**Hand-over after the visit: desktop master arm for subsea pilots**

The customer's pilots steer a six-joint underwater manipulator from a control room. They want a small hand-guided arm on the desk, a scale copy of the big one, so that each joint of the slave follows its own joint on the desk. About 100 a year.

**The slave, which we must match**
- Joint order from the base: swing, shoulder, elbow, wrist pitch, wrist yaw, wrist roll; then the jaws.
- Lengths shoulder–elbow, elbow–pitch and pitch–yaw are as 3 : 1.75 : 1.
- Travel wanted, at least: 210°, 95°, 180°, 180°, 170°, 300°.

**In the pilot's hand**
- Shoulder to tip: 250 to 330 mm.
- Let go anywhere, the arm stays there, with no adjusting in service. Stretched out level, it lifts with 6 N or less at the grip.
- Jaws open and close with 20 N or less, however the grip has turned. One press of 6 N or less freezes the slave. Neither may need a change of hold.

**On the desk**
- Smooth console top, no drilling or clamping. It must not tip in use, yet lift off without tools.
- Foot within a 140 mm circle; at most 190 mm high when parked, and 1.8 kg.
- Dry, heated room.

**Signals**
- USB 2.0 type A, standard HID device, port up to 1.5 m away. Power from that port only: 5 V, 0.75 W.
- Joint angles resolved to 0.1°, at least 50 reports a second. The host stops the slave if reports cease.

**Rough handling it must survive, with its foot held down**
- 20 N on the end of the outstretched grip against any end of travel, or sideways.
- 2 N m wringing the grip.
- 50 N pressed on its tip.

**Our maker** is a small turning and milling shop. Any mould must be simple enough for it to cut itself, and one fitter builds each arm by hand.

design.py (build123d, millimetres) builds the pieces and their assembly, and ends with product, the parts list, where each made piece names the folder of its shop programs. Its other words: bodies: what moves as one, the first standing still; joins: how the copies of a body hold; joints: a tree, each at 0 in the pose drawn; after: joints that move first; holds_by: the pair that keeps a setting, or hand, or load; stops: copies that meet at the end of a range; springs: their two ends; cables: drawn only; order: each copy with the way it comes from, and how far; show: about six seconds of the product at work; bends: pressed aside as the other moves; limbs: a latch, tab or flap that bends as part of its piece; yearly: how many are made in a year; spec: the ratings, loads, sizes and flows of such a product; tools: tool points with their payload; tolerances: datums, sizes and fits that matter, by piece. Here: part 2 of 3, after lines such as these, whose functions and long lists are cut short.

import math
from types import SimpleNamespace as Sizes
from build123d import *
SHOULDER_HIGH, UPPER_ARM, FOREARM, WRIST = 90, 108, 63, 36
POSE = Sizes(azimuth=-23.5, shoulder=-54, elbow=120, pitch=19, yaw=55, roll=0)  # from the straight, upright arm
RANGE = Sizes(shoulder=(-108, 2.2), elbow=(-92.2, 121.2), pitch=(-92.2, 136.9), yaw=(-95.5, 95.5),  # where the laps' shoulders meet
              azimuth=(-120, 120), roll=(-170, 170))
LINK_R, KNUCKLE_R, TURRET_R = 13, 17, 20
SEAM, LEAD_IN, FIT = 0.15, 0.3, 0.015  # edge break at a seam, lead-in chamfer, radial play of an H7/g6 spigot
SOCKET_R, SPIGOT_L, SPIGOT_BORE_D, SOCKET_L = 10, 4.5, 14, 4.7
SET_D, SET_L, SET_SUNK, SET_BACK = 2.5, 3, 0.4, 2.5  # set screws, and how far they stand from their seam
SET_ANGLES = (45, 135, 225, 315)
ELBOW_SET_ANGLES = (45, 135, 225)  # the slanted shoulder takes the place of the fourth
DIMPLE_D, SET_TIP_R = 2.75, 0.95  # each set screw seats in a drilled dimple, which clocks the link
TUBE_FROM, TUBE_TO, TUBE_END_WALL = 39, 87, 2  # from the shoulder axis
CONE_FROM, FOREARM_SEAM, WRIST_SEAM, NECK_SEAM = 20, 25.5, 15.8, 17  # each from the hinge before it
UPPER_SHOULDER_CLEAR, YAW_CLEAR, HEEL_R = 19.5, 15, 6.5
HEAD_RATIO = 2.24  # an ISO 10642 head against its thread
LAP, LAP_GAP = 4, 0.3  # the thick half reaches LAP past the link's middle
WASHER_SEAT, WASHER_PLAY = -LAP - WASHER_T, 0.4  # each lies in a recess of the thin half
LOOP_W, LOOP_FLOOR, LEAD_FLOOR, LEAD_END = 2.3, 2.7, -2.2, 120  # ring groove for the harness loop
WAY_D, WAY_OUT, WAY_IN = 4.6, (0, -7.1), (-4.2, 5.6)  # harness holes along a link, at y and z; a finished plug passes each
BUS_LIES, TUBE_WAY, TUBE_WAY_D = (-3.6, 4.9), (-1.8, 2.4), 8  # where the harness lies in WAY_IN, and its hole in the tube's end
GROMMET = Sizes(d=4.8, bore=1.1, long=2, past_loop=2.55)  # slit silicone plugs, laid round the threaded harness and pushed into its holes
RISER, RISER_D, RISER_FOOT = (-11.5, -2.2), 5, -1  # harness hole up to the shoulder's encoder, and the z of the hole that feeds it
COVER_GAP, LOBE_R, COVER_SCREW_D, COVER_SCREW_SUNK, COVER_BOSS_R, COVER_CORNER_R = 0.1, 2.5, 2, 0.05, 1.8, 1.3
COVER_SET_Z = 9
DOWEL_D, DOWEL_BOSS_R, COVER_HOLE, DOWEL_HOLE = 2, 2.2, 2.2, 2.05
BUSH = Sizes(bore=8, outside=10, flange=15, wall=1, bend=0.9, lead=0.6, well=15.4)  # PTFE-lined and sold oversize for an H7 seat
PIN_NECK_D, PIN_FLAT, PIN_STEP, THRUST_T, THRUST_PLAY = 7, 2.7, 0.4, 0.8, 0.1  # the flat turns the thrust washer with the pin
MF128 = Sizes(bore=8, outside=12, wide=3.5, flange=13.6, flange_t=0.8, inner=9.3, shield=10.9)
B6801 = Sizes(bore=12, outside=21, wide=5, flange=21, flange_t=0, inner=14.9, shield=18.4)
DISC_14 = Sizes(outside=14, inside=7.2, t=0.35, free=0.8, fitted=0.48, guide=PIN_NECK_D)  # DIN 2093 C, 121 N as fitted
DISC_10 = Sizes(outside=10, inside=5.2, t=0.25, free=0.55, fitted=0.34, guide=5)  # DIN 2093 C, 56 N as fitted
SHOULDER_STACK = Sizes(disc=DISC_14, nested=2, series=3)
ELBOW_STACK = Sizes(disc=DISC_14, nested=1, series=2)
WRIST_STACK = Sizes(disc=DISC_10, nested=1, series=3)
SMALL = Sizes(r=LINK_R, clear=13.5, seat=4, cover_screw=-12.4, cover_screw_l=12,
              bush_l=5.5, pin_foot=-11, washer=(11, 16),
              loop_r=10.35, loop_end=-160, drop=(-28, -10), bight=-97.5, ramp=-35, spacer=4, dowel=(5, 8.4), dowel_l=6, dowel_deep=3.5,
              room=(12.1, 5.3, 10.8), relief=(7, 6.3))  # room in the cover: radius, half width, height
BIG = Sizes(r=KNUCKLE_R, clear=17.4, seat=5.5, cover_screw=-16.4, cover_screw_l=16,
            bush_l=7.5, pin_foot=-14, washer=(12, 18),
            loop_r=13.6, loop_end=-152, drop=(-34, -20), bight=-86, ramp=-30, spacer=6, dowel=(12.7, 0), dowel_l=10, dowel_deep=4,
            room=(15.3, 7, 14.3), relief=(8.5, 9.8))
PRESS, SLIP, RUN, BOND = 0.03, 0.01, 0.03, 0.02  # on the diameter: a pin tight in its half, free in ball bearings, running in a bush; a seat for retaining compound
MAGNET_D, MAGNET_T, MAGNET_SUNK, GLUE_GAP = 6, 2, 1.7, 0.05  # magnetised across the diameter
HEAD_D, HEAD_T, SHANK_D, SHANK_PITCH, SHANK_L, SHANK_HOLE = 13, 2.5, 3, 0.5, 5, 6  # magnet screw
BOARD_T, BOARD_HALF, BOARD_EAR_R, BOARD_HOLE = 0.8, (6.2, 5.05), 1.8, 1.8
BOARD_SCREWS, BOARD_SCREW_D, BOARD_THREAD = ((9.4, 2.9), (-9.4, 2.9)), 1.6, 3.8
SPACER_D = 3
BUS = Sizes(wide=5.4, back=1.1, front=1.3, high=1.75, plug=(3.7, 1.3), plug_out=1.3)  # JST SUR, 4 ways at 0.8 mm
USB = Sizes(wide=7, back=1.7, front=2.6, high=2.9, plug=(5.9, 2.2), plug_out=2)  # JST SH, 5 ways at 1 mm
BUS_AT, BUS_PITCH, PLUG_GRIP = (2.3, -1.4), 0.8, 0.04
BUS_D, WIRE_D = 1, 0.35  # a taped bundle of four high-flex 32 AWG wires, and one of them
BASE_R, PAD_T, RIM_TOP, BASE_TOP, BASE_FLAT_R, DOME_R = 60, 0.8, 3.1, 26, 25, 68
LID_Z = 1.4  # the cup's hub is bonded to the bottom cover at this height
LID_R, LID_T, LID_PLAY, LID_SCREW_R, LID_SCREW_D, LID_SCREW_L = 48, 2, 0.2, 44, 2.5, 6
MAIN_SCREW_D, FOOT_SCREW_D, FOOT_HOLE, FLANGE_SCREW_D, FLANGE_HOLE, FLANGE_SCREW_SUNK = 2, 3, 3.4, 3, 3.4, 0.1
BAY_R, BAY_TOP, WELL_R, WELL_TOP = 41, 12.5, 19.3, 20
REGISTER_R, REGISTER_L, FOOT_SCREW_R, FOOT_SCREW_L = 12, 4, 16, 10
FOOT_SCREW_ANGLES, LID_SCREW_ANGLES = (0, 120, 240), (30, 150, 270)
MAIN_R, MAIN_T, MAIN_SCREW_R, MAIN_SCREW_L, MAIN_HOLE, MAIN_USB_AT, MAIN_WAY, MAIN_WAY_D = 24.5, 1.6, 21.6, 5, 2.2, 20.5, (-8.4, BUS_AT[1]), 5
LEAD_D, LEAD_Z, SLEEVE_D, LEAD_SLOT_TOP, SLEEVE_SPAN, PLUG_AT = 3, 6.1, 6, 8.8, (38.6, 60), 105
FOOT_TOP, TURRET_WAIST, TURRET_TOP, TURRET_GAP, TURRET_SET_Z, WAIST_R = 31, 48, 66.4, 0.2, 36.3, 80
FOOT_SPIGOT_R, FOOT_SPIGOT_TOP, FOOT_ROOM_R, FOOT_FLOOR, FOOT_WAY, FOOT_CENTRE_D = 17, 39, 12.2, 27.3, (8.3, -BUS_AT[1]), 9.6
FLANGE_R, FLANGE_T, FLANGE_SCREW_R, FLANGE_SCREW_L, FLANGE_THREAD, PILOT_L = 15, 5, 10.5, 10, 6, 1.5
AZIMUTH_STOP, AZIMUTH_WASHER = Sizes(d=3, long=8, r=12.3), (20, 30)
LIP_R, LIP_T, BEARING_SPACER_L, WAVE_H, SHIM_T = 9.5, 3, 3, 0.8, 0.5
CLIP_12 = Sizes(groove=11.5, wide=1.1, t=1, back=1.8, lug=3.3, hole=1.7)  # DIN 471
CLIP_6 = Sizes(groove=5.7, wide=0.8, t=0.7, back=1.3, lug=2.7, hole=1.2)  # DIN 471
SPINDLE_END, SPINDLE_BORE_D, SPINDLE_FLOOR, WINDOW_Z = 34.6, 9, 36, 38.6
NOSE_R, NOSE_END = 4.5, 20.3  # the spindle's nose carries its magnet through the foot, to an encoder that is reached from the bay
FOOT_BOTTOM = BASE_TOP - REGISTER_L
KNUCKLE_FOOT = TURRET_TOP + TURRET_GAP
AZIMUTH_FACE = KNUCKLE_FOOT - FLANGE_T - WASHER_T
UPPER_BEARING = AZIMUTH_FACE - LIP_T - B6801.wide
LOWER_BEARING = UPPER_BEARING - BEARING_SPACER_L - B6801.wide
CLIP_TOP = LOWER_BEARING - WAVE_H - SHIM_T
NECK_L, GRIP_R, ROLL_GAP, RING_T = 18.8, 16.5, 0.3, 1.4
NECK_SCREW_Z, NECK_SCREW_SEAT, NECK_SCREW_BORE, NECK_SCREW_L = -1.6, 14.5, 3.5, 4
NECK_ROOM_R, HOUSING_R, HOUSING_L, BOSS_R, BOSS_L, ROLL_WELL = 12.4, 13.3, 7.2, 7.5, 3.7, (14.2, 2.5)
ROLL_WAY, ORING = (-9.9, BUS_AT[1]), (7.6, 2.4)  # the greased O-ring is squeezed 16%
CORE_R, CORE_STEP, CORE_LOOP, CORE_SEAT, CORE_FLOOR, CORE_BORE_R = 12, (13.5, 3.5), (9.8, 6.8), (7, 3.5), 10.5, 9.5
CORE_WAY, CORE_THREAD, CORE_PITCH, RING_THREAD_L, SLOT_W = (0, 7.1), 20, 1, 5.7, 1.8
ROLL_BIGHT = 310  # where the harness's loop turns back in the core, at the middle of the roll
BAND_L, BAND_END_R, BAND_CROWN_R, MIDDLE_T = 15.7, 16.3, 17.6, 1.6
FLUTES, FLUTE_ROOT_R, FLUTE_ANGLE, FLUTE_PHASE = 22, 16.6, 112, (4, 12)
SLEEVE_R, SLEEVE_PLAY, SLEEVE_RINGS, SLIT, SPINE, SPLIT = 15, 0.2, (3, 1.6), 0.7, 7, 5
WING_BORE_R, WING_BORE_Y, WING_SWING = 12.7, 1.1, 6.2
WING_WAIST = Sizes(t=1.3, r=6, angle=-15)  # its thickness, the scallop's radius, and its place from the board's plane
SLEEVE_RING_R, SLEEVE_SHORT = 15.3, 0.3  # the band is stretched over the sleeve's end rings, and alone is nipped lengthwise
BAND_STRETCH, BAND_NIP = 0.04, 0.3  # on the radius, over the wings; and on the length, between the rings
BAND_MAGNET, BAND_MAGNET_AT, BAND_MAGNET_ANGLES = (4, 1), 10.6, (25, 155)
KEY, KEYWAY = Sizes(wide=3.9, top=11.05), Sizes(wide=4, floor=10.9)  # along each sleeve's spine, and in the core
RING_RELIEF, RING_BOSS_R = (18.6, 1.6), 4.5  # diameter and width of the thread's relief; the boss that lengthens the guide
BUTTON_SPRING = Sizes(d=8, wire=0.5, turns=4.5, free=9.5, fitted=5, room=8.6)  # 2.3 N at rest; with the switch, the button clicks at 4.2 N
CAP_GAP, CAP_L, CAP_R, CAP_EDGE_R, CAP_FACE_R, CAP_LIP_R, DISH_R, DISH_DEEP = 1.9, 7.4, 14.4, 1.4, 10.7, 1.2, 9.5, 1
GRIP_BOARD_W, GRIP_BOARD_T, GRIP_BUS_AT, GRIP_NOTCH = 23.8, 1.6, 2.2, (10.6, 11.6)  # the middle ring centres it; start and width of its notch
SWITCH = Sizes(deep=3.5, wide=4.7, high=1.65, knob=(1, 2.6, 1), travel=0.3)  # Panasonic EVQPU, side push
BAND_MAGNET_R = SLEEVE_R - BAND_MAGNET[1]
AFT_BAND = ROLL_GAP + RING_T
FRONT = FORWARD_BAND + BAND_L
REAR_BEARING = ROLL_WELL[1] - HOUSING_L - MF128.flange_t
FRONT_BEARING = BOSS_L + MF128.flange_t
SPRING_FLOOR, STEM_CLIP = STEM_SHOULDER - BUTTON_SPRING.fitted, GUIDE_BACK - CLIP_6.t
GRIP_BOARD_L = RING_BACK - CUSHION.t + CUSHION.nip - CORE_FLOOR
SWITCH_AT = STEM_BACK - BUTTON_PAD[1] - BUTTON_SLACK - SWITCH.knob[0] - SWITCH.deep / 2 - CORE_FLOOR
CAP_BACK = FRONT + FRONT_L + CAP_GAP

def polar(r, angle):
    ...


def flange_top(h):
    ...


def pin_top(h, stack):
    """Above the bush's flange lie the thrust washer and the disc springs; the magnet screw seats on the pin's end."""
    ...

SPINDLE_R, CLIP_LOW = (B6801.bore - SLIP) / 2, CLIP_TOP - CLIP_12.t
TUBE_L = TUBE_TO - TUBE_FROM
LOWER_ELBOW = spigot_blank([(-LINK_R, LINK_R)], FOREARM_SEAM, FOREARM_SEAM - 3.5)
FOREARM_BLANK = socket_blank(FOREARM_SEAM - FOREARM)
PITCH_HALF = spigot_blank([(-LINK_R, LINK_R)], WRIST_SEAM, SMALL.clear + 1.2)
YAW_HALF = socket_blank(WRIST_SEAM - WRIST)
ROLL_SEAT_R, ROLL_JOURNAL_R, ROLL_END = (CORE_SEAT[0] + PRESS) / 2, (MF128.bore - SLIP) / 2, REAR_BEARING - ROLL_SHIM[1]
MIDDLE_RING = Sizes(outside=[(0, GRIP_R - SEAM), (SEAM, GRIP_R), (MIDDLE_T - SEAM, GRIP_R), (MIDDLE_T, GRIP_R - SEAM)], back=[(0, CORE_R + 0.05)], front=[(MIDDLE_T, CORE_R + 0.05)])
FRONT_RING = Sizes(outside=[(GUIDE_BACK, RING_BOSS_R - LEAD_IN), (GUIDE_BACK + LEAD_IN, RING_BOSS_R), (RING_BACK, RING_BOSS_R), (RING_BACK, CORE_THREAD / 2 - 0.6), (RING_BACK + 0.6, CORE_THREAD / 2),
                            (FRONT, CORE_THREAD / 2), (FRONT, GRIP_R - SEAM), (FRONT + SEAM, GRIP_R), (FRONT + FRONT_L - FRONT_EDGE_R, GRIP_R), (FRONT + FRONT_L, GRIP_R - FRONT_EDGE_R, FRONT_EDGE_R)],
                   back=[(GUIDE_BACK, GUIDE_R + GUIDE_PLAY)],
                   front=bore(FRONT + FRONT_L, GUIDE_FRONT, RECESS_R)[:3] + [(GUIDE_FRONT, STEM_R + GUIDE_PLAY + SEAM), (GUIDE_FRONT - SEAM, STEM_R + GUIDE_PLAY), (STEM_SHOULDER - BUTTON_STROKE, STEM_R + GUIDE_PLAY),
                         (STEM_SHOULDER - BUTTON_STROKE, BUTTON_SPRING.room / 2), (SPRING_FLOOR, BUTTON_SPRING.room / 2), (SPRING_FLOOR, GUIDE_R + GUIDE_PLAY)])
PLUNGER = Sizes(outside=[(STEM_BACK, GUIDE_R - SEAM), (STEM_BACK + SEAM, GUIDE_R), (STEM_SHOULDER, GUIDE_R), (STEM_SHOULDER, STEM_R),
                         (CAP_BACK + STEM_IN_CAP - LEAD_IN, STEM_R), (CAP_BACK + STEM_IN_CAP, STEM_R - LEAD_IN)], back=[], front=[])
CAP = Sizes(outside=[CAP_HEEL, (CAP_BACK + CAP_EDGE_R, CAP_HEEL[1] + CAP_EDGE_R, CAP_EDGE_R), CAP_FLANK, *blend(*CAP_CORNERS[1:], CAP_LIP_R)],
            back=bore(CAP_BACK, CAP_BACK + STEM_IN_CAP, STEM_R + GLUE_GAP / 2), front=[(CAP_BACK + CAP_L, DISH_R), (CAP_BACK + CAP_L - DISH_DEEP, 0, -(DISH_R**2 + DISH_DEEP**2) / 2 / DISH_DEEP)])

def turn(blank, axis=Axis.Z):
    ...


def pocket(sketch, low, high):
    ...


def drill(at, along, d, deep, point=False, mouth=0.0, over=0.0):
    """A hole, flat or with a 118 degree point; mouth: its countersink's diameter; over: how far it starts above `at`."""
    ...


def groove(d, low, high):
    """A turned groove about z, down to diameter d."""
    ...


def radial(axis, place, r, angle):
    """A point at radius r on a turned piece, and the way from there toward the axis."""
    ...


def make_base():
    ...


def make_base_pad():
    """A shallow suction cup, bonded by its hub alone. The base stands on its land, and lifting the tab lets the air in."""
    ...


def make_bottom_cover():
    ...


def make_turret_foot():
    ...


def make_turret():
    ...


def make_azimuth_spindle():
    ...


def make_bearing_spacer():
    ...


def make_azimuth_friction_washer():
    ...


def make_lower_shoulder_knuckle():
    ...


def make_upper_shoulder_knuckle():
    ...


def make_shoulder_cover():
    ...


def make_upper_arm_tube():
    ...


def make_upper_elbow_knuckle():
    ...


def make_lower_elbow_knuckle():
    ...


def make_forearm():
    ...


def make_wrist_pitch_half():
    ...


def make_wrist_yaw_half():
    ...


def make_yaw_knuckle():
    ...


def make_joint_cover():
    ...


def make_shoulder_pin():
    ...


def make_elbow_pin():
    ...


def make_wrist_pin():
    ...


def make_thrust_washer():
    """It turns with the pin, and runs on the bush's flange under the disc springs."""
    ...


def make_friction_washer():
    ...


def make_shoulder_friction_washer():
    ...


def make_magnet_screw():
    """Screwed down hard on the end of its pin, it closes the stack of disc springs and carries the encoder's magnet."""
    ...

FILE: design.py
def make_band_sleeve():
    """Two end rings on a keyed spine, and two sprung wings that carry a magnet each toward the grip board."""
    outer, inner = SLEEVE_RINGS
    seat, step = CORE_R + SLEEVE_PLAY, CORE_STEP[1] - AFT_BAND
    bottom = (Align.CENTER, Align.CENTER, Align.MIN)
    with BuildPart() as sleeve:
        turn(Sizes(outside=[(SLEEVE_SHORT, SLEEVE_R), (SLEEVE_SHORT + LEAD_IN, SLEEVE_RING_R), (outer, SLEEVE_RING_R), (outer, SLEEVE_R),
                            (BAND_L - inner, SLEEVE_R), (BAND_L - inner, SLEEVE_RING_R), (BAND_L - LEAD_IN, SLEEVE_RING_R), (BAND_L, SLEEVE_R)],
                   front=[(BAND_L, seat)], back=[(SLEEVE_SHORT, CORE_STEP[0] + SLEEVE_PLAY), (step, CORE_STEP[0] + SLEEVE_PLAY), (step, seat)]))
        drill((0, WING_BORE_Y, outer), (0, 0, 1), 2 * WING_BORE_R, BAND_L - outer - inner)
        for angle in (WING_WAIST.angle, 180 - WING_WAIST.angle):
            drill((*polar(SLEEVE_R - WING_WAIST.t - WING_WAIST.r, angle), outer), (0, 0, 1), 2 * WING_WAIST.r, BAND_L - outer - inner)
        with BuildSketch(mode=Mode.PRIVATE) as slit:
            Circle(GRIP_R)
            with Locations((0, -SLEEVE_R)):
                Rectangle(SPINE, SLEEVE_R, mode=Mode.SUBTRACT)
        for low in (outer, BAND_L - inner - SLIT):
            pocket(slit.sketch, low, low + SLIT)
        with Locations((0, SLEEVE_R, outer)):
            Box(SPLIT, SLEEVE_R / 2, BAND_L - outer - inner, align=bottom, mode=Mode.SUBTRACT)
        with Locations((0, -KEY.top, outer + SLIT)):
            Box(KEY.wide, WING_BORE_R - KEY.top, BAND_L - outer - SLIT, align=(Align.CENTER, Align.MAX, Align.MIN))
        for angle in BAND_MAGNET_ANGLES:
            drill(*radial(Axis.Z, BAND_MAGNET_AT, SLEEVE_R, angle), BAND_MAGNET[0] + 0.2, BAND_MAGNET[1], over=1)
    return sleeve.part


def make_band():
    """A rubber barrel; straight vee grooves through its crown come out as lens-shaped flutes."""
    rise, long = BAND_CROWN_R - BAND_END_R, BAND_L + BAND_NIP
    flank = polar(3, FLUTE_ANGLE / 2)
    with BuildPart() as band:
        turn(Sizes(outside=[(0, BAND_END_R), (long, BAND_END_R, (long**2 / 4 + rise**2) / 2 / rise)], back=[(0, SLEEVE_R - BAND_STRETCH)], front=[(long, SLEEVE_R - BAND_STRETCH)]))
        with BuildSketch():
            with PolarLocations(FLUTE_ROOT_R, FLUTES):
                Polygon((0, 0), (flank[0], -flank[1]), flank, align=None)
        extrude(amount=long, mode=Mode.SUBTRACT)
    return band.part


def make_middle_ring():
    with BuildPart() as ring:
        turn(MIDDLE_RING)
    return ring.part


def make_front_ring():
    with BuildPart() as ring:
        turn(FRONT_RING)
        groove(RING_RELIEF[0], FRONT - RING_RELIEF[1], FRONT)
    return ring.part


def make_button_plunger():
    with BuildPart() as plunger:
        turn(PLUNGER)
        groove(CLIP_6.groove, STEM_CLIP, STEM_CLIP + CLIP_6.wide)  # for a DIN 471 circlip, 6 x 0.7
    return plunger.part


def make_tip_cap():
    with BuildPart() as cap:
        turn(CAP)
    return cap.part


# ---- Made pieces: the boards ---------------------------------------------------------------------------------
def encoder_outline():
    x, y = BOARD_SCREWS[0]
    with BuildSketch() as sketch:
        with Locations((0, -BOARD_HALF[1])):
            Rectangle(2 * BOARD_HALF[0], BOARD_HALF[1] + y + BOARD_EAR_R, align=(Align.CENTER, Align.MIN))
        with Locations((0, y)):
            SlotCenterToCenter(2 * x, 2 * BOARD_EAR_R)
        fillet([v for v in sketch.vertices() if abs(abs(v.X) - BOARD_HALF[0]) < 1e-4 and v.Y < y], 1)
        with Locations(*BOARD_SCREWS):
            Circle(BOARD_HOLE / 2, mode=Mode.SUBTRACT)
    return sketch.sketch


def make_encoder_board():
    """The angle chip lies under its middle, the two bus sockets on top."""
    with BuildPart() as board:
        extrude(encoder_outline(), BOARD_T)
    return board.part


def main_outline():
    with BuildSketch() as sketch:
        Circle(MAIN_R)
        with Locations(*[polar(MAIN_SCREW_R, -angle) for angle in LID_SCREW_ANGLES]):
            Circle(MAIN_HOLE / 2, mode=Mode.SUBTRACT)
        with Locations(MAIN_WAY):
            Circle(MAIN_WAY_D / 2, mode=Mode.SUBTRACT)
    return sketch.sketch


def make_main_board():
    with BuildPart() as board:
        extrude(main_outline(), MAIN_T)
    return board.part


def grip_outline():
    """Its notch clears the button's guide, and its two horns reach the cushion."""
    with BuildSketch() as sketch:
        Rectangle(GRIP_BOARD_L, GRIP_BOARD_W, align=(Align.MIN, Align.CENTER))
        with Locations((GRIP_NOTCH[0], 0)):
            Rectangle(GRIP_BOARD_L, GRIP_NOTCH[1], align=(Align.MIN, Align.CENTER), mode=Mode.SUBTRACT)
        fillet(sketch.vertices(), 0.6)
    return sketch.sketch


def make_grip_board():
    with BuildPart() as board:
        extrude(grip_outline(), GRIP_BOARD_T)
    return board.part


# ---- Bought pieces -------------------------------------------------------------------------------------------
def rod(d, low, high, edge=0.0, hole=0.0):
    ends = [(low, d / 2 - edge), (low + edge, d / 2), (high - edge, d / 2), (high, d / 2 - edge)] if edge else [(low, d / 2), (high, d / 2)]
    with BuildPart() as part:
        turn(Sizes(outside=ends, back=[(low, hole / 2)], front=[(high, hole / 2)]))
    return part.part


def screw(outside, key, deep):
    with BuildPart() as part:
        turn(Sizes(outside=outside, back=[], front=[]))
        with BuildSketch(Plane.XY.offset(outside[-1][0])):
            RegularPolygon(key / 2, 6, major_radius=False)
        extrude(amount=-deep, mode=Mode.SUBTRACT)
    return part.part


def cap_screw(d, length):
    """ISO 4762."""
    head, key = {1.6: (3, 1.5), 2: (3.8, 1.5), 3: (5.5, 2.5)}[d]
    return screw([(-length, 0.38 * d), (0.12 * d - length, d / 2), (0, d / 2), (0, head / 2), (0.9 * d, head / 2), (d, head / 2 - 0.1 * d)], key, 0.55 * d)


def countersunk_screw(d, length):
    """ISO 10642."""
    return screw([(-length, 0.4 * d), (0.1 * d - length, d / 2), (-0.62 * d, d / 2), (0, HEAD_RATIO * d / 2)], {2: 1.3, 2.5: 1.5, 3: 2}[d], 0.44 * d)


def make_set_screw():
    """ISO 4026."""
    return screw([(-SET_L, SET_TIP_R), (0.3 - SET_L, SET_D / 2), (0, SET_D / 2)], 1.3, 1.2)


def inner_ring(b):
    """Bearings stand with their flange, if any, on z = 0."""
    with BuildPart() as ring:
        turn(Sizes(outside=[(0, b.inner / 2), (b.wide, b.inner / 2)], back=[(0, b.bore / 2 + SEAM), (SEAM, b.bore / 2)], front=[(b.wide, b.bore / 2 + SEAM), (b.wide - SEAM, b.bore / 2)]))
    return ring.part


def outer_ring(b):
    """With its shields, which lie a little below the faces."""
    r, sunk = b.outside / 2, 0.2
    flange = [(0, b.flange / 2), (b.flange_t, b.flange / 2), (b.flange_t, r)] if b.flange_t else [(0, r - sunk), (sunk, r)]
    with BuildPart() as ring:
        turn(Sizes(outside=flange + [(b.wide - sunk, r), (b.wide, r - sunk)], back=[(0, b.shield / 2), (sunk, b.shield / 2), (sunk, b.inner / 2 + 0.03)],
                   front=[(b.wide, b.shield / 2), (b.wide - sunk, b.shield / 2), (b.wide - sunk, b.inner / 2 + 0.03)]))
    return ring.part


def bush(h):
    """As pressed in, with the underside of its flange on z = 0 and the joint of its strip at -y."""
    bottom = (Align.CENTER, Align.CENTER, Align.MIN)
    with BuildPart() as part:
        with Locations((0, 0, BUSH.wall - h.bush_l)):
            Cylinder(BUSH.outside / 2, h.bush_l, align=bottom)
        chamfer(part.edges().filter_by(GeomType.CIRCLE).sort_by(Axis.Z)[0], BUSH.lead, BUSH.lead * math.tan(math.radians(20)), reference=part.faces().filter_by(GeomType.CYLINDER)[0])
        Cylinder(BUSH.flange / 2, BUSH.wall, align=bottom)
        Cylinder(BUSH.bore / 2, 3 * h.bush_l, mode=Mode.SUBTRACT)
        fillet(part.edges().filter_by(GeomType.CIRCLE).group_by(Axis.Z)[-1].sort_by(SortBy.RADIUS)[0], BUSH.bend)
        with Locations((0, -BUSH.flange / 2, 0)):
            Box(0.1 + 0.008 * BUSH.outside, BUSH.flange, 3 * h.bush_l, mode=Mode.SUBTRACT)
    return part.part


def disc_spring(s):
    """At its fitted height, the inner edge on z = 0."""
    with BuildPart() as disc:
        turn(Sizes(outside=[(s.fitted - s.t, s.outside / 2), (s.fitted, s.outside / 2)], back=[(0, s.inside / 2)], front=[(s.t, s.inside / 2)]))
    return disc.part


def make_wave_washer():
    """12 x 18 x 0.2 with three waves, at its working height."""
    rise = (WAVE_H - 0.2) / 2
    rims = [Edge.make_spline([(*polar(r, a), rise + rise * math.cos(math.radians(3 * a))) for a in range(0, 360, 10)], periodic=True) for r in (6.1, 9)]
    with BuildPart() as washer:
        extrude(Face.make_surface_from_curves(*rims), amount=0.2, dir=(0, 0, 1))
    return washer.part


def circlip(c):
    """DIN 471, seated in its groove."""
    r, wide, gap = c.groove / 2, 2 * c.hole, 0.28 * c.groove
    with BuildPart() as ring:
        with BuildSketch():
            with Locations((0, 0.2 * c.back)):
                Circle(r + 0.8 * c.back)
            with Locations(*[(side * (gap + wide) / 2, -0.6 * r) for side in (-1, 1)]):
                Rectangle(wide, r + c.lug, align=(Align.CENTER, Align.MAX))
            Circle(r + c.lug, mode=Mode.INTERSECT)
            Circle(r, mode=Mode.SUBTRACT)
            Rectangle(gap, r + 2 * c.lug, align=(Align.CENTER, Align.MAX), mode=Mode.SUBTRACT)
            with Locations(*[(side * (gap + wide) / 2, -r - c.lug / 4) for side in (-1, 1)]):
                Circle(c.hole / 2, mode=Mode.SUBTRACT)
        extrude(amount=c.t)
    return ring.part


def make_button_spring():
    """At its fitted length; its closed and ground end coils are drawn open"""
    long, s = BUTTON_SPRING.fitted, BUTTON_SPRING
    coil = Helix(long / s.turns, long, (s.d - s.wire) / 2)
    with BuildPart() as spring:
        with BuildSketch(Plane(coil @ 0, z_dir=coil % 0)):
            Circle(s.wire / 2)
        sweep(path=coil, is_frenet=True)
        Box(2 * s.d, 2 * s.d, long, align=(Align.CENTER, Align.CENTER, Align.MIN), mode=Mode.INTERSECT)
    return spring.part


def make_o_ring():
    with BuildPart() as ring:
        Torus(sum(ORING) / 2, ORING[1] / 2)
    return ring.part


def socket(s):
    """It stands on z = 0 with its mouth toward +x; the groove in its +y side is the key."""
    with BuildPart() as part:
        with Locations((-s.back, 0, 0)):
            Box(s.back + s.front, s.wide, s.high, align=(Align.MIN, Align.CENTER, Align.MIN))
        add(plug(s, -PLUG_GRIP), mode=Mode.SUBTRACT)
    return part.part


def plug(s, wider=0.0):
    start, length = 0.5 - s.back, s.back - 0.5 + s.front + s.plug_out
    with BuildPart() as part:
        with Locations((start, 0, s.high / 2)):
            Box(length, s.plug[0] + wider, s.plug[1], align=(Align.MIN, Align.CENTER, Align.CENTER))
        with Locations((start, s.plug[0] / 2, s.high / 2)):
            Box(length, 0.5, s.plug[1] / 2, align=(Align.MIN, Align.CENTER, Align.MAX))
    return part.part


def make_switch_body():
    with BuildPart() as body:
        Box(SWITCH.deep, SWITCH.wide, SWITCH.high, align=(Align.CENTER, Align.CENTER, Align.MIN))
        with Locations((SWITCH.deep / 2, 0, SWITCH.high / 2)):
            Box(2 * (SWITCH.knob[0] + SWITCH.travel), SWITCH.knob[1] + 0.06, SWITCH.knob[2] + 0.06, mode=Mode.SUBTRACT)
    return body.part


def make_switch_knob():
    with BuildPart() as knob:
        with Locations((SWITCH.deep / 2, 0, SWITCH.high / 2)):
            Box(2 * SWITCH.knob[0], *SWITCH.knob[1:])
    return knob.part


def make_lead_sleeve():
    """It grips the lead, along z, nipped by the bottom cover; its collar lies behind the wall of the bay."""
    with BuildPart() as sleeve:
        turn(Sizes(outside=[(SLEEVE_SPAN[0], SLEEVE_D / 2), (SLEEVE_SPAN[1] - 6, SLEEVE_D / 2), (SLEEVE_SPAN[1], LEAD_D / 2 + 0.6)], back=[], front=[]))
        with Locations((0, 0, SLEEVE_SPAN[0] + 1)):
            Box(SLEEVE_D + 3, SLEEVE_D - 1, 2)
        drill((0, 0, SLEEVE_SPAN[0]), (0, 0, 1), LEAD_D, BASE_R)
    return sleeve.part


def make_usb_grip():
    with BuildPart() as grip:
        with BuildSketch():
            RectangleRounded(16, 8, 2.4)
        extrude(amount=19)
        Cone(LEAD_D / 2 + 0.4, LEAD_D / 2 + 1.4, 9, align=(Align.CENTER, Align.CENTER, Align.MAX))
    return grip.part


def make_usb_shell():
    """USB 2.0 type A: 12 x 4.5, with its tongue and latch windows."""
    with BuildPart() as shell:
        with BuildSketch(Plane.XY.offset(19)):
            RectangleRounded(12, 4.5, 0.5)
        extrude(amount=12)
        with Locations((0, 0.95, 31)):
            Box(11.4, 2, 18, mode=Mode.SUBTRACT)
        with Locations((-2.8, 2, 25), (2.8, 2, 25)):
            Box(2.3, 1, 2.3, mode=Mode.SUBTRACT)
    return shell.part


# ---- Where things stand --------------------------------------------------------------------------------------
FLIP, ABOUT = Rot(180, 0, 0), Rot(0, 0, 180)
AT_BASE = Rot(0, 0, -POSE.azimuth)
AT_SHOULDER = Plane((0, 0, SHOULDER_HIGH), x_dir=(0, 0, 1), z_dir=(0, 1, 0)).location
AT_UPPER_ARM = AT_SHOULDER * Rot(0, 0, POSE.shoulder)
AT_ELBOW = AT_UPPER_ARM * Pos(UPPER_ARM, 0, 0) * FLIP
AT_TUBE = AT_UPPER_ARM * Pos(TUBE_FROM, 0, 0) * FLIP
AT_FOREARM = AT_ELBOW * Rot(0, 0, POSE.elbow)
AT_PITCH = AT_FOREARM * Pos(FOREARM, 0, 0)
AT_WRIST = AT_PITCH * Rot(0, 0, POSE.pitch)
AT_YAW = AT_WRIST * Pos(WRIST, 0, 0) * Rot(90, 0, 0)
AT_HAND = AT_YAW * Rot(0, 0, POSE.yaw)
AT_NECK = AT_HAND * Pos(NECK_SEAM + NECK_L, 0, 0) * Rot(0, 90, 0)
AT_GRIP = AT_NECK * Rot(0, 0, POSE.roll)
THICK, THIN = (AT_ELBOW, AT_PITCH, AT_YAW), (AT_FOREARM, AT_WRIST, AT_HAND)
HINGES = [Sizes(size=h, stack=stack, thick=thick, thin=thin) for h, stack, thick, thin in
          zip((BIG, SMALL, SMALL, SMALL), (SHOULDER_STACK, ELBOW_STACK, WRIST_STACK, WRIST_STACK), (AT_SHOULDER, *THICK), (AT_UPPER_ARM, *THIN))]
AT_MAGNET_SCREWS = [*[j.thin * Pos(0, 0, pin_top(j.size, j.stack)) for j in HINGES], AT_GRIP * Pos(0, 0, ROLL_END) * FLIP]
AT_ENCODERS = [AT_BASE * Pos(0, 0, FOOT_BOTTOM - SMALL.spacer) * FLIP, AT_SHOULDER * Pos(0, 0, BIG.seat + BIG.spacer),
               *[at * Pos(0, 0, SMALL.seat + SMALL.spacer) for at in THICK], AT_NECK * Pos(0, 0, -HOUSING_L - SMALL.spacer) * Rot(0, 180, 0)]
AT_MAIN = AT_BASE * Pos(0, 0, BAY_TOP) * FLIP
AT_GRIP_BOARD = AT_GRIP * Plane((0, -GRIP_BOARD_T / 2, CORE_FLOOR), x_dir=(0, 0, 1), z_dir=(0, 1, 0)).location
BUS_IN, BUS_OUT = Pos(-BUS_AT[0], BUS_AT[1], 0) * ABOUT, Pos(*BUS_AT, 0)
AT_BUS = [AT_MAIN * Pos(0, 0, MAIN_T) * BUS_IN, *[at * Pos(0, 0, BOARD_T) * end for at in AT_ENCODERS for end in (BUS_IN, BUS_OUT)], AT_GRIP_BOARD * Pos(GRIP_BUS_AT, 0, GRIP_BOARD_T)]
AT_USB = AT_MAIN * Pos(0, -MAIN_USB_AT, MAIN_T) * Rot(0, 0, -90)
AT_LEAD = AT_BASE * Pos(0, 0, LEAD_Z) * Rot(-90, 0, 0)
AT_USB_PLUG = AT_BASE * Pos(0, PLUG_AT, 4) * Rot(-90, 0, 0)
AT_SWITCH = AT_GRIP_BOARD * Pos(SWITCH_AT, 0, GRIP_BOARD_T)
AT_SLEEVES = [AT_GRIP * Pos(0, 0, AFT_BAND), AT_GRIP * Pos(0, 0, FRONT) * Rot(0, 180, 0)]


def facing_out(axis, place, r, angle):
    at, way = radial(axis, place, r, angle)
    return Plane(at, z_dir=-Vector(way)).location


def disc_places(j):
    """From the thrust washer up: nests that face each other in turn, the last with its inner edge under the magnet screw."""
    disc, nested, series = j.stack.disc, j.stack.nested, j.stack.series
    lows = [(flange_top(j.size) + THRUST_T + n * (disc.fitted + (nested - 1) * disc.t) + k * disc.t, (series - n) % 2) for n in range(series) for k in range(nested)]
    return [j.thin * (Pos(0, 0, low + disc.fitted) * FLIP if inner_up else Pos(0, 0, low)) for low, inner_up in lows]


SET_RINGS = [[AT_BASE * facing_out(Axis.Z, TURRET_SET_Z, TURRET_R - SET_SUNK, a) for a in SET_ANGLES],
             *[[at * facing_out(Axis.X, seam + SET_BACK, LINK_R - SET_SUNK, a) for a in angles] for at, seam, angles in (
                 (AT_TUBE, 0, SET_ANGLES), (AT_TUBE, TUBE_L, ELBOW_SET_ANGLES), (AT_FOREARM, FOREARM_SEAM, SET_ANGLES), (AT_WRIST, WRIST_SEAM, SET_ANGLES), (AT_HAND, NECK_SEAM, SET_ANGLES))],
             [AT_SHOULDER * Pos(BIG.dowel[0] + DOWEL_D / 2 + SET_L, 0, COVER_SET_Z) * Rot(0, 90, 0)]]
AT_SET_SCREWS = [at for ring in SET_RINGS for at in ring]
AT_NECK_SCREWS = [AT_NECK * facing_out(Axis.Z, NECK_SCREW_Z, NECK_SCREW_SEAT, a) for a in SET_ANGLES]
AT_BAND_MAGNETS = [at * facing_out(Axis.Z, BAND_MAGNET_AT, BAND_MAGNET_R, a) for at in AT_SLEEVES for a in BAND_MAGNET_ANGLES]
ALONG_X = Rot(0, 90, 0)

AT_GROMMETS = [Pos(SPINDLE_R - GROMMET.long - SEAM, 0, WINDOW_Z) * ALONG_X, *[j.thin * Pos(j.size.loop_r + GROMMET.past_loop, *WAY_OUT) * ALONG_X for j in HINGES],
               AT_NECK * Pos(*ROLL_WAY, GROMMET.long - HOUSING_L) * FLIP, AT_GRIP * Pos(*CORE_WAY, CORE_FLOOR) * FLIP, AT_BASE * Pos(*FOOT_WAY, FOOT_BOTTOM + GROMMET.long) * FLIP]
AT_6801 = [Pos(0, 0, UPPER_BEARING), Pos(0, 0, LOWER_BEARING)]
AT_MF128 = [AT_NECK * Pos(0, 0, REAR_BEARING), AT_NECK * Pos(0, 0, FRONT_BEARING) * FLIP]
AT_SMALL_ENCODERS = AT_ENCODERS[:1] + AT_ENCODERS[2:]
AT_SPACERS = [at * Pos(x, y, -SMALL.spacer) for at in AT_SMALL_ENCODERS for x, y in BOARD_SCREWS]
AT_BOARD_SCREWS = [at * Pos(x, y, BOARD_T) for at in AT_SMALL_ENCODERS for x, y in BOARD_SCREWS]


# ---- The harness: one length from board to board, as stations of (body, point) ----------------------
PLUG_END, PLUG_Z = BUS_AT[0] + BUS.front + BUS.plug_out, BUS.high / 2
BEND_R, FLOOR_LEG, FACE_LEG = 3.2, LOOP_FLOOR - BUS_D / 2, -3.7


def point(at, *xyz):
    return [round(v, 3) for v in (at * Pos(*xyz)).position]


def way(at, *xyz):
    return [round(v, 4) for v in (at * Pos(*xyz)).position - at.position]


def stations(body, at, *points):
    return [(body, point(at, *p)) for p in points]


def steps(start, end, most):
    count = max(1, math.ceil(abs(end - start) / most))
    return [start + (end - start) * n / count for n in range(count + 1)]


def bend(centre, first, last, r=BEND_R, span=90):
    """Points on an arc that starts toward `first` from its centre and goes on toward `last`."""
    return [tuple(Vector(centre) + Vector(first) * polar(r, a)[0] + Vector(last) * polar(r, a)[1]) for a in steps(0, span, 30)]


def across(start, end):
    """From a hole along a link over to the next one, in two opposite bends."""
    a, b = Vector(start), Vector(end)
    long, side = Vector(b.X - a.X, 0, 0), Vector(0, b.Y - a.Y, b.Z - a.Z)
    angle = min(90, 2 * math.degrees(math.atan2(side.length, long.length)))
    r = long.length / 2 / math.sin(math.radians(angle))
    out = [long.normalized() * polar(r, t)[1] + side.normalized() * (r - polar(r, t)[0]) for t in steps(0, angle, 30)]
    return [tuple(a + p) for p in out[:-1]] + [tuple(b - p) for p in out[-2::-1]]


def over_hinge(h, thick, at, thin, angle):
    """From an encoder down into the ring groove, round a loop that rolls as the hinge turns, and out along the thin half."""
    top, bight, dive = h.seat + h.spacer + BOARD_T + PLUG_Z, h.bight + angle / 2, angle + h.ramp
    on_ring = lambda turn, z, r=h.loop_r: (*polar(r, turn), z)
    degrees, loop_r = math.degrees(1 / h.loop_r), (FLOOR_LEG - FACE_LEG) / 2
    drop, low = h.drop[1] - 1, h.drop[1] - 1 - BEND_R * degrees
    plug, fall = Vector(PLUG_END, BUS_AT[1], 0), Vector(*on_ring(drop, 0))
    down = [tuple(plug + (fall - plug) * polar(1, a)[1] + Vector(0, 0, top - (top - FLOOR_LEG - BEND_R) * (1 - polar(1, a)[0]))) for a in (0, 30, 60)]
    down += [on_ring(low + polar(BEND_R, a)[0] * degrees, FLOOR_LEG + BEND_R - polar(BEND_R, a)[1]) for a in (0, 30, 60)]
    loop = [on_ring(a, FLOOR_LEG) for a in steps(low, bight, 20)[:-1] if a - bight > 6]
    loop += [on_ring(bight - polar(loop_r, a)[1] * degrees, FACE_LEG + loop_r + polar(loop_r, a)[0]) for a in steps(0, 180, 30)]
    leg = [on_ring(a, FACE_LEG) for a in steps(bight, dive, 20)[1:]]
    out = [on_ring(-22, -4.5), on_ring(-10.5, -6, h.loop_r + 0.3), (h.loop_r + 1.3, -0.45, -6.9), (h.loop_r + 2.8, *WAY_OUT)]
    return stations(thick, at, *down, *loop) + stations(thin, at, *leg) + stations(thin, at * Rot(0, 0, angle), *out)


def into_small_encoder(body, at):
    top = SMALL.seat + SMALL.spacer + BOARD_T + PLUG_Z
    return stations(body, at, (-13.4, *BUS_LIES), (-11.3, -3.5, 5.8), (-9.6, -2.9, 7.6), (-8.2, -2.1, 8.9), (-6.6, -1.55, 9.55), (-PLUG_END, BUS_AT[1], top))


def through_seam(body, thin, blank, thick, socket_floor):
    """From a thin half's hole, across its spigot, to the hole of the next thick half."""
    end = (thin.inverse() * thick * Pos(socket_floor + 0.6, *BUS_LIES)).position
    return stations(body, thin, *across((blank.floor, *WAY_OUT), tuple(end)))


def spiral(bodies, at, radii, angles, heights):
    """Loose turns round a spindle, which open and close as it turns."""
    turns = steps(0, 1, 30 / abs(angles[1] - angles[0]))
    mix = lambda pair, t: pair[0] + (pair[1] - pair[0]) * t
    return [(bodies[t > 0.5], point(at, *polar(mix(radii, t), mix(angles, t)), mix(heights, t))) for t in turns]


def over_roll():
    """Out of the roll housing, round a loop that rolls between its face and the core's floor, and into the core."""
    r, low, high, bight = (BOSS_R + CORE_LOOP[0]) / 2, BUS_D / 2, CORE_LOOP[1] - BUS_D / 2, ROLL_BIGHT + POSE.roll / 2
    on_ring = lambda turn, z, r=r: (*polar(r, turn), z)
    loop_r = (high - low) / 2
    up = [(*ROLL_WAY, GROMMET.long - HOUSING_L), on_ring(185.5, -3.7, 9.7), on_ring(182.5, -2.1, 9.1), on_ring(184.5, -0.8, 8.8), on_ring(191, 0.15)]
    fixed = [on_ring(a, low) for a in steps(200, bight, 20)[:-1]]
    loop = [on_ring(bight + math.degrees(polar(loop_r, a)[1] / r), low + loop_r - polar(loop_r, a)[0]) for a in steps(0, 180, 30)]
    moving = [on_ring(a, high) for a in steps(bight - POSE.roll, 137, 20)[1:]]
    into = [on_ring(120, high, 8.2), on_ring(107, high, 7.6), on_ring(98, high + 0.3, 7.3), on_ring(92.3, high + 1.1, CORE_WAY[1]), (*CORE_WAY, CORE_FLOOR - GROMMET.long), (*CORE_WAY, CORE_FLOOR)]
    return stations("neck", AT_NECK, *up, *fixed, *loop) + stations("grip", AT_GRIP, *moving, *into)


def headings(stops):
    legs = [(Vector(b[1]) - Vector(a[1])).normalized() for a, b in zip(stops, stops[1:])]
    return [(before + after).normalized() for before, after in zip(legs[:1] + legs, legs + legs[-1:])]


def cable(d, finish, stops):
    return {"d": d, "finish": finish, "through": [[body, at, [round(v, 4) for v in heading]] for (body, at), heading in zip(stops, headings(stops))]}


def wire(n, stops, plugs):
    """One of the bus's four wires (3.3 V, ground, SCL, SDA): it joins pin 1 + n of one plug to the same pin of the other."""
    side, sides, ahead = Vector(way(plugs[0], 0, -1, 0)), [], headings(stops)
    for heading in ahead:
        side = (side - heading * side.dot(heading)).normalized()
        sides.append(side)
    last = Vector(way(plugs[1], 0, -1, 0))
    twist = math.degrees(math.atan2(ahead[-1].cross(side).dot(last), side.dot(last)))
    laid = []
    for k, ((body, at), heading, side) in enumerate(zip(stops, ahead, sides)):
        u, v = polar(WIRE_D / math.sqrt(2), (45, -45, 135, -135)[n] + twist * k / (len(stops) - 1))
        laid.append((body, Vector(at) + side * u + heading.cross(side) * v))
    for end in (0, -1):
        laid[end] = (stops[end][0], Vector(stops[end][1]) + Vector(way(plugs[end], 0, (n - 1.5) * BUS_PITCH, 0)))
    return cable(WIRE_D, ("red plastic", "black plastic", "yellow plastic", "blue plastic")[n], [(body, [round(v, 3) for v in at]) for body, at in laid])


X, Y, Z = Vector(1, 0, 0), Vector(0, 1, 0), Vector(0, 0, 1)
MAIN_PLUG_Z, FOOT_PLUG_Z = BAY_TOP - MAIN_T - PLUG_Z, FOOT_BOTTOM - SMALL.spacer - BOARD_T - PLUG_Z
SHOULDER_PLUG_Z, ROLL_PLUG_Z = BIG.seat + BIG.spacer + BOARD_T + PLUG_Z, -HOUSING_L - SMALL.spacer - BOARD_T - PLUG_Z
GRIP_PLUG = (GRIP_BOARD_T / 2 + PLUG_Z, CORE_FLOOR + GRIP_BUS_AT + BUS.front + BUS.plug_out)
FOOT_BEND_R, ROLL_BEND_R, GRIP_BEND_R, COIL_R = FOOT_WAY[0] - PLUG_END, -ROLL_WAY[0] - PLUG_END, 2, 8.9
HARNESS = [
    # A slack turn in the base's well lets the main board come down with its lead plugged in above
    stations("base", AT_BASE, *bend((-PLUG_END, FOOT_WAY[1], MAIN_PLUG_Z + BEND_R), -Z, -X, span=60), (-9, 1, 13.3), (-11, -0.6, 14.2), (-14, -1.4, 14.5), (-16.4, 0.4, 14.9), (-16.3, 3.3, 15.3),
             (-13.8, 4.6, 15.7), (-10.8, 3.5, 16.1), (-7.8, 1.8, FOOT_PLUG_Z), (-PLUG_END, FOOT_WAY[1], FOOT_PLUG_Z)),
    # The coil round the azimuth spindle is 100 mm long: over the range its radius goes from 7.3 to 10.5, between walls at 6 and 12.2
    stations("base", AT_BASE, *bend((PLUG_END, FOOT_WAY[1], FOOT_PLUG_Z + FOOT_BEND_R), -Z, X, FOOT_BEND_R), (*FOOT_WAY, FOOT_BOTTOM + GROMMET.long), (*FOOT_WAY, FOOT_FLOOR), (8.3, 1.9, 28.9), (8.1, 3, 30))
    + spiral(("base", "turret"), Location(), (COIL_R, COIL_R), (60, 675), (30.6, WINDOW_Z))
    + stations("turret", Location(), *bend((5.4, -BEND_R, WINDOW_Z), X, Y), *bend((2.2, 0, WINDOW_Z + BEND_R), -Z, -X), (-2.2, 0, 55), (-2.9, -0.5, KNUCKLE_FOOT))
    + stations("turret", AT_SHOULDER, (-19, -2.9, -0.6), *bend((RISER[0] - BEND_R + 0.4, -2.9, BEND_R - 0.6), -Z, X), (-11.3, -2.9, 7.5), (-10.8, -2.6, 10.6), (-9.4, -2.1, 12.4), (-7.3, -1.55, 13.1), (-PLUG_END, BUS_AT[1], SHOULDER_PLUG_Z)),
    over_hinge(BIG, "turret", AT_SHOULDER, "upper arm", POSE.shoulder) + stations("upper arm", AT_UPPER_ARM, (24, *WAY_OUT), (TUBE_FROM + SPIGOT_L, 1.2, -6.1))
    + stations("upper arm", AT_ELBOW, (-28, *BUS_LIES), (-20, *BUS_LIES)) + into_small_encoder("upper arm", AT_ELBOW),
    over_hinge(SMALL, "upper arm", AT_ELBOW, "forearm", POSE.elbow) + through_seam("forearm", AT_FOREARM, LOWER_ELBOW, AT_PITCH, FOREARM_BLANK.back[-1][0])
    + stations("forearm", AT_PITCH, (-22, *BUS_LIES)) + into_small_encoder("forearm", AT_PITCH),
    over_hinge(SMALL, "forearm", AT_PITCH, "wrist", POSE.pitch) + through_seam("wrist", AT_WRIST, PITCH_HALF, AT_YAW, YAW_HALF.back[-1][0]) + into_small_encoder("wrist", AT_YAW),
    # A slack turn in the yaw knuckle's spigot lets the roll joint come out of the neck with its lead plugged in
    over_hinge(SMALL, "wrist", AT_YAW, "neck", POSE.yaw) + stations("neck", AT_HAND, (YAW_CLEAR, *WAY_OUT)) + stations("neck", AT_NECK, (6.6, 0.8, -19.2))
    + spiral(("neck", "neck"), AT_NECK, (5.7, 5.2), (30, 315), (-18.4, -17))
    + stations("neck", AT_NECK, (5.6, -2.3, -16.6), (6.9, -1.5, -15.6), (7.1, -1.3, -14.3), (6.4, -1.4, -13.25), (PLUG_END, BUS_AT[1], ROLL_PLUG_Z)),
    stations("neck", AT_NECK, *bend((-PLUG_END, BUS_AT[1], ROLL_PLUG_Z + ROLL_BEND_R), -Z, -X, ROLL_BEND_R)) + over_roll()
    + stations("grip", AT_GRIP, *bend((0, CORE_WAY[1] - GRIP_BEND_R, GRIP_PLUG[1]), Y, Z, GRIP_BEND_R), *bend((0, GRIP_PLUG[0] + GRIP_BEND_R, GRIP_PLUG[1]), Z, -Y, GRIP_BEND_R)),
]
LEAD_PLUG = (0, MAIN_USB_AT + USB.front + USB.plug_out, BAY_TOP - MAIN_T - USB.high / 2)
# The lead, 1.8 m long, is drawn short
LEAD = stations("base", AT_BASE, LEAD_PLUG, (0, 26, LEAD_PLUG[2]), (0, 32.3, (LEAD_PLUG[2] + LEAD_Z) / 2), (0, SLEEVE_SPAN[0], LEAD_Z), (0, SLEEVE_SPAN[0] + 2, LEAD_Z), (0, BASE_R - 6, LEAD_Z), (0, BASE_R + 2, LEAD_Z), (0, PLUG_AT - 16, 4), (0, PLUG_AT - 9, 4))


# ---- Words for the product -----------------------------------------------------------------------------------
def copies(name, *numbers):
    return [f"{name}-{n}" for n in numbers or (1,)]


def run(name, first, last):
    return copies(name, *range(first, last + 1))


def made(name, material, finish, **more):
    return {name: {"folder": name.lower().replace(" ", "_"), "material": material, "finish": finish, **more}}


def anodised(name, **more):
    return made(name, "aluminium 6061-T6", "black anodised", **more)


def bought(name, what, **more):
    return {name: {"bought": what, **more}}


def thread(male, d, pitch, start, end):
    return [{"male": male, "d": d, "pitch": pitch, "from": [0, 0, start], "to": [0, 0, end]}]


def put(what, at, xyz=(0, 0, 1), travel=25):
    return {"put": [what] if isinstance(what, str) else what, "from": way(at, *xyz), "travel": travel}


def first(name):
    return {"put": [name]}


def group(name, *steps):
    return {"group": name, "steps": list(steps)}


def set_screws(first_number, last_number):
    return [put(f"Set screw-{n}", AT_SET_SCREWS[n - 1], travel=6) for n in range(first_number, last_number + 1)]


def plugs(*numbers):
    """Each comes down in front of its socket, and slides in."""
    return [{"put": [f"Bus plug-{n}"], "path": [way(AT_BUS[n - 1], 2.1, 0, 0), way(AT_BUS[n - 1], 0, 0, 20)]} for n in numbers]


def grommet(n):
    return put(f"Harness grommet-{n}", AT_GROMMETS[n - 1], travel=30)


def bearing(kind, n):
    return [f"{kind} outer ring-{n}", f"{kind} inner ring-{n}"]


def encoder_parts(axis):
    """What is fast to the fixed side of an axis, and does not turn about it."""
    n = 2 * axis
    posts = copies("Long spacer", 1, 2) + copies("Long board screw", 1, 2) if axis == 2 else [f"{kind}-{k + (n - 4 if axis > 2 else 0)}" for kind in ("Spacer", "Board screw") for k in (1, 2)]
    return Sizes(board=f"Encoder board-{axis}", spacers=posts[:2], screws=posts[2:], sockets=copies("Bus socket", n, n + 1), plugs=copies("Bus plug", n, n + 1))


def encoder_copies(axis):
    e = encoder_parts(axis)
    return [e.board, *e.spacers, *e.screws, *e.sockets, *e.plugs]


def fit_encoder(axis):
    e, at = encoder_parts(axis), AT_ENCODERS[axis - 1]
    return [group(f"encoder {axis}", first(e.board), put(e.sockets, at, travel=5)), put(e.spacers, at), put(f"@encoder {axis}", at), put(e.screws, at), *plugs(2 * axis, 2 * axis + 1)]


def fit_magnet_screw(axis):
    at = AT_MAGNET_SCREWS[axis - 2]
    return [put(f"Magnet screw-{axis - 1}", at), put(f"Encoder magnet-{axis}", at)]


def thick_copies(n):
    return [f"Hinge bush-{n}", f"Cover dowel-{n}", f"Joint cover-{n}", f"Cover screw-{n}", *encoder_copies(n + 2)]


def thin_copies(n):
    """Of the shoulder (0), the elbow (1) or a wrist hinge."""
    return [PINS[n], WASHERS[n], f"Harness grommet-{n + 2}", f"Thrust washer-{n + 1}", *DISCS[n], f"Magnet screw-{n + 1}", f"Encoder magnet-{n + 2}"]


def fit_thin(n):
    return [put(PINS[n], HINGES[n].thin), put(WASHERS[n], HINGES[n].thin), grommet(n + 2)]


def fit_thick(n):
    return [put(f"Hinge bush-{n}", THICK[n - 1]), put(f"Cover dowel-{n}", THICK[n - 1])]


def add_thick(n, link):
    return [group(f"thick half {n}", first(THICK_HALVES[n - 1]), *fit_thick(n)), put(f"@thick half {n}", link, (1, 0, 0))]


def close_hinge(n, link):
    at = HINGES[n].thick
    return [put(link, at * FLIP, travel=40), put(f"Thrust washer-{n + 1}", at), *[put(disc, at) for disc in DISCS[n]], *fit_magnet_screw(n + 2), *fit_encoder(n + 2)]


def fit_cover(n):
    return [put(f"Joint cover-{n}", THICK[n - 1]), put(f"Cover screw-{n}", THICK[n - 1])]


def limits(name):
    return [end - getattr(POSE, name) for end in getattr(RANGE, name)]


def hinge(name, on, moves, at, holds_by, **after):
    return {"name": name, "type": "hinge", "on": on, "moves": moves, "at": point(at, 0, 0, 0), "axis": way(at, 0, 0, 1), "range": limits(name), "holds_by": holds_by, **({"after": after} if after else {})}


def pin_fits(seat_r, seat_z, journal_r, journal_z):
    """A pin's pressed seat and its journal are both gauged to IT6."""
    return {"features": [{"at": [seat_r, 0, seat_z], "size": "js6"}, {"at": [journal_r, 0, journal_z], "size": "js6"}]}


def hinge_pin_fits(h):
    return pin_fits((BUSH.bore + PRESS) / 2, (WASHER_SEAT + h.pin_foot) / 2, (BUSH.bore - RUN) / 2, -LAP / 2)


def pin_thread(blank):
    top = blank.outside[-1][0]
    return thread(False, SHANK_D, SHANK_PITCH, top, top - SHANK_HOLE)


def disc_name(s, newtons):
    return f"disc spring DIN 2093 C {s.outside} x {s.inside} x {s.t}, free height {s.free}, {newtons} N"


def squeeze(band, by):
    return {"move": {f"{band} band wing {wing}": by for wing in (1, 2)}, "seconds": 0.2}


WORLD = Location()
TIP, HAND_N, HAND = point(AT_GRIP, 0, 0, CAP_BACK + CAP_L - DISH_DEEP), 20, NECK_SEAM + NECK_L + FRONT
LEVER = Sizes(yaw=HAND, pitch=WRIST + HAND, elbow=FOREARM + WRIST + HAND, shoulder=UPPER_ARM + FOREARM + WRIST + HAND, azimuth=UPPER_ARM + FOREARM + WRIST + HAND)
WING_X, WING_Z = (SPLIT / 2 - SEAM, GRIP_R), (SLEEVE_RINGS[0] + SLIT / 2, BAND_L - SLEEVE_RINGS[1] - SLIT / 2)
WING_PIVOT = polar(SLEEVE_R - WING_WAIST.t / 2, WING_WAIST.angle)
PINS, WASHERS = ["Shoulder pin-1", "Elbow pin-1", *copies("Wrist pin", 1, 2)], ["Shoulder friction washer-1", *run("Friction washer", 1, 3)]
DISCS = [run("Shoulder disc spring", 1, 6), run("Elbow disc spring", 1, 2), run("Wrist disc spring", 1, 3), run("Wrist disc spring", 4, 6)]
THICK_HALVES, THIN_HALVES = ("Upper elbow knuckle-1", "Forearm-1", "Wrist yaw half-1"), ("Lower elbow knuckle-1", "Wrist pitch half-1", "Yaw knuckle-1")
MEET = Sizes(azimuth=[["Azimuth stop pin-1", "Turret-1"]] * 2, shoulder=[["Lower shoulder knuckle-1", "Upper shoulder knuckle-1"]] * 2,
             elbow=[[THICK_HALVES[0], THIN_HALVES[0]], ["Upper arm tube-1", THIN_HALVES[0]]], pitch=[[THICK_HALVES[1], THIN_HALVES[1]]] * 2,
             yaw=[[THICK_HALVES[2], THIN_HALVES[2]]] * 2, roll=[["Roll stop pin-1", "Grip core-1"]] * 2)
GROMMET_SEATS = ("Azimuth spindle-1", "Upper shoulder knuckle-1", *THIN_HALVES, "Roll housing-1", "Grip core-1", "Turret foot-1")
HARDENED, SHIM = {"material": "hardened steel, 60 HRC", "finish": "ground steel"}, {"material": "spring steel", "finish": "steel"}
STEEL, SPRING = {"material": "bearing steel 100Cr6", "finish": "steel"}, {"material": "spring steel", "finish": "blackened steel", "flexible": True}
COMPOSITE = {"material": "mild steel strip with sintered bronze and PTFE lining", "finish": "tin-plated steel"}
NYLON, USB_LEAD = {"material": "PA6", "finish": "ivory plastic"}, "USB 2.0 lead with moulded type A plug"
FREEZE_SWITCH = "tactile switch Panasonic EVQPUJ02K, side push, 1.6 N, 12 V 50 mA"

if __name__ == "__main__":
    joint_cover, wrist_pin, friction_washer, magnet_screw, encoder_board = make_joint_cover(), make_wrist_pin(), make_friction_washer(), make_magnet_screw(), make_encoder_board()
    thrust_washer, hinge_bush, disc_14, disc_10 = make_thrust_washer(), bush(SMALL), disc_spring(DISC_14), disc_spring(DISC_10)
    band, band_sleeve, set_screw, bus_socket, bus_plug = make_band(), make_band_sleeve(), make_set_screw(), socket(BUS), plug(BUS)
    magnet, dowel, spacer, board_screw = rod(MAGNET_D, 0, MAGNET_T, 0.15), rod(DOWEL_D, 0, SMALL.dowel_l, 0.2), rod(SPACER_D, 0, SMALL.spacer, hole=BOARD_HOLE), cap_screw(BOARD_SCREW_D, 8)
    assembly = Compound(children=[
        AT_BASE * make_base(),  # Base-1
        AT_BASE * make_base_pad(),  # Base pad-1
        AT_BASE * Pos(0, 0, LID_Z) * make_bottom_cover(),  # Bottom cover-1
        *[AT_BASE * Pos(*polar(LID_SCREW_R, a), LID_Z) * FLIP * countersunk_screw(LID_SCREW_D, LID_SCREW_L) for a in LID_SCREW_ANGLES],  # Bottom screw
        AT_MAIN * make_main_board(),  # Main board-1
        *[AT_MAIN * Pos(*polar(MAIN_SCREW_R, -a), MAIN_T) * cap_screw(MAIN_SCREW_D, MAIN_SCREW_L) for a in LID_SCREW_ANGLES],  # Main board screw
        AT_USB * socket(USB),  # Lead socket-1
        AT_USB * plug(USB),  # Lead plug-1
        AT_LEAD * make_lead_sleeve(),  # Strain relief grommet-1
        AT_USB_PLUG * make_usb_grip(),  # USB plug grip-1
        AT_USB_PLUG * make_usb_shell(),  # USB plug shell-1
        AT_BASE * make_turret_foot(),  # Turret foot-1
        *[AT_BASE * Pos(*polar(FOOT_SCREW_R, a), WELL_TOP) * FLIP * cap_screw(FOOT_SCREW_D, FOOT_SCREW_L) for a in FOOT_SCREW_ANGLES],  # Foot screw
        AT_BASE * make_turret(),  # Turret-1
        *[at * outer_ring(B6801) for at in AT_6801],  # Azimuth bearing outer ring
        *[at * inner_ring(B6801) for at in AT_6801],  # Azimuth bearing inner ring
        Pos(0, 0, LOWER_BEARING + B6801.wide) * make_bearing_spacer(),  # Bearing spacer-1
        Location() * make_azimuth_spindle(),  # Azimuth spindle-1
        *[Pos(side * FLANGE_SCREW_R, 0, KNUCKLE_FOOT - FLANGE_T + FLANGE_SCREW_SUNK) * FLIP * countersunk_screw(FLANGE_SCREW_D, FLANGE_SCREW_L) for side in (-1, 1)],  # Spindle screw
        Pos(0, AZIMUTH_STOP.r, KNUCKLE_FOOT - AZIMUTH_STOP.long) * rod(AZIMUTH_STOP.d, 0, AZIMUTH_STOP.long, 0.2),  # Azimuth stop pin-1
        Pos(0, 0, AZIMUTH_FACE) * make_azimuth_friction_washer(),  # Azimuth friction washer-1
        Pos(0, 0, LOWER_BEARING - WAVE_H) * make_wave_washer(),  # Wave spring washer-1
        Pos(0, 0, CLIP_TOP) * rod(18, 0, SHIM_T, hole=B6801.bore + 0.1),  # Shim ring-1
        Pos(0, 0, CLIP_LOW) * circlip(CLIP_12),  # Circlip-1
        AT_SHOULDER * make_lower_shoulder_knuckle(),  # Lower shoulder knuckle-1
        AT_SHOULDER * make_shoulder_cover(),  # Shoulder cover-1
        AT_SHOULDER * Pos(BIG.cover_screw, 0, BIG.r - COVER_SCREW_SUNK) * countersunk_screw(COVER_SCREW_D, BIG.cover_screw_l),  # Shoulder cover screw-1
        AT_SHOULDER * Pos(*BIG.dowel, BIG.seat - BIG.dowel_deep) * rod(DOWEL_D, 0, BIG.dowel_l, 0.2),  # Shoulder cover dowel-1
        AT_SHOULDER * Pos(0, 0, flange_top(BIG) - BUSH.wall) * bush(BIG),  # Shoulder bush-1
        AT_UPPER_ARM * Pos(0, 0, WASHER_SEAT) * make_shoulder_friction_washer(),  # Shoulder friction washer-1
        AT_UPPER_ARM * make_shoulder_pin(),  # Shoulder pin-1
        *[at * disc_14 for at in disc_places(HINGES[0])],  # Shoulder disc spring
        *[AT_ENCODERS[1] * Pos(x, y, -BIG.spacer) * rod(SPACER_D, 0, BIG.spacer, hole=BOARD_HOLE) for x, y in BOARD_SCREWS],  # Long spacer
        *[AT_ENCODERS[1] * Pos(x, y, BOARD_T) * cap_screw(BOARD_SCREW_D, 10) for x, y in BOARD_SCREWS],  # Long board screw
        AT_UPPER_ARM * make_upper_shoulder_knuckle(),  # Upper shoulder knuckle-1
        AT_TUBE * make_upper_arm_tube(),  # Upper arm tube-1
        AT_ELBOW * make_upper_elbow_knuckle(),  # Upper elbow knuckle-1
        AT_FOREARM * make_lower_elbow_knuckle(),  # Lower elbow knuckle-1
        AT_PITCH * make_forearm(),  # Forearm-1
        AT_WRIST * make_wrist_pitch_half(),  # Wrist pitch half-1
        AT_YAW * make_wrist_yaw_half(),  # Wrist yaw half-1
        AT_HAND * make_yaw_knuckle(),  # Yaw knuckle-1
        *[at * joint_cover for at in THICK],  # Joint cover
        *[at * Pos(SMALL.cover_screw, 0, SMALL.r - COVER_SCREW_SUNK) * countersunk_screw(COVER_SCREW_D, SMALL.cover_screw_l) for at in THICK],  # Cover screw
        *[at * Pos(*SMALL.dowel, SMALL.seat - SMALL.dowel_deep) * dowel for at in THICK],  # Cover dowel
        *[at * Pos(0, 0, flange_top(SMALL) - BUSH.wall) * hinge_bush for at in THICK],  # Hinge bush
        *[at * Pos(0, 0, WASHER_SEAT) * friction_washer for at in THIN],  # Friction washer
        AT_FOREARM * make_elbow_pin(),  # Elbow pin-1
        *[at * wrist_pin for at in THIN[1:]],  # Wrist pin
        *[j.thin * Pos(0, 0, flange_top(j.size)) * thrust_washer for j in HINGES],  # Thrust washer
        *[at * disc_14 for at in disc_places(HINGES[1])],  # Elbow disc spring
        *[at * disc_10 for j in HINGES[2:] for at in disc_places(j)],  # Wrist disc spring
        *[at * outer_ring(MF128) for at in AT_MF128],  # Roll bearing outer ring
        *[at * inner_ring(MF128) for at in AT_MF128],  # Roll bearing inner ring
        *[at * rod(GROMMET.d, 0, GROMMET.long, hole=GROMMET.bore) for at in AT_GROMMETS],  # Harness grommet
        *[at * magnet_screw for at in AT_MAGNET_SCREWS],  # Magnet screw
        *[at * magnet for at in [Pos(0, 0, NOSE_END + MAGNET_SUNK) * FLIP] + [at * Pos(0, 0, HEAD_T - MAGNET_SUNK) for at in AT_MAGNET_SCREWS]],  # Encoder magnet
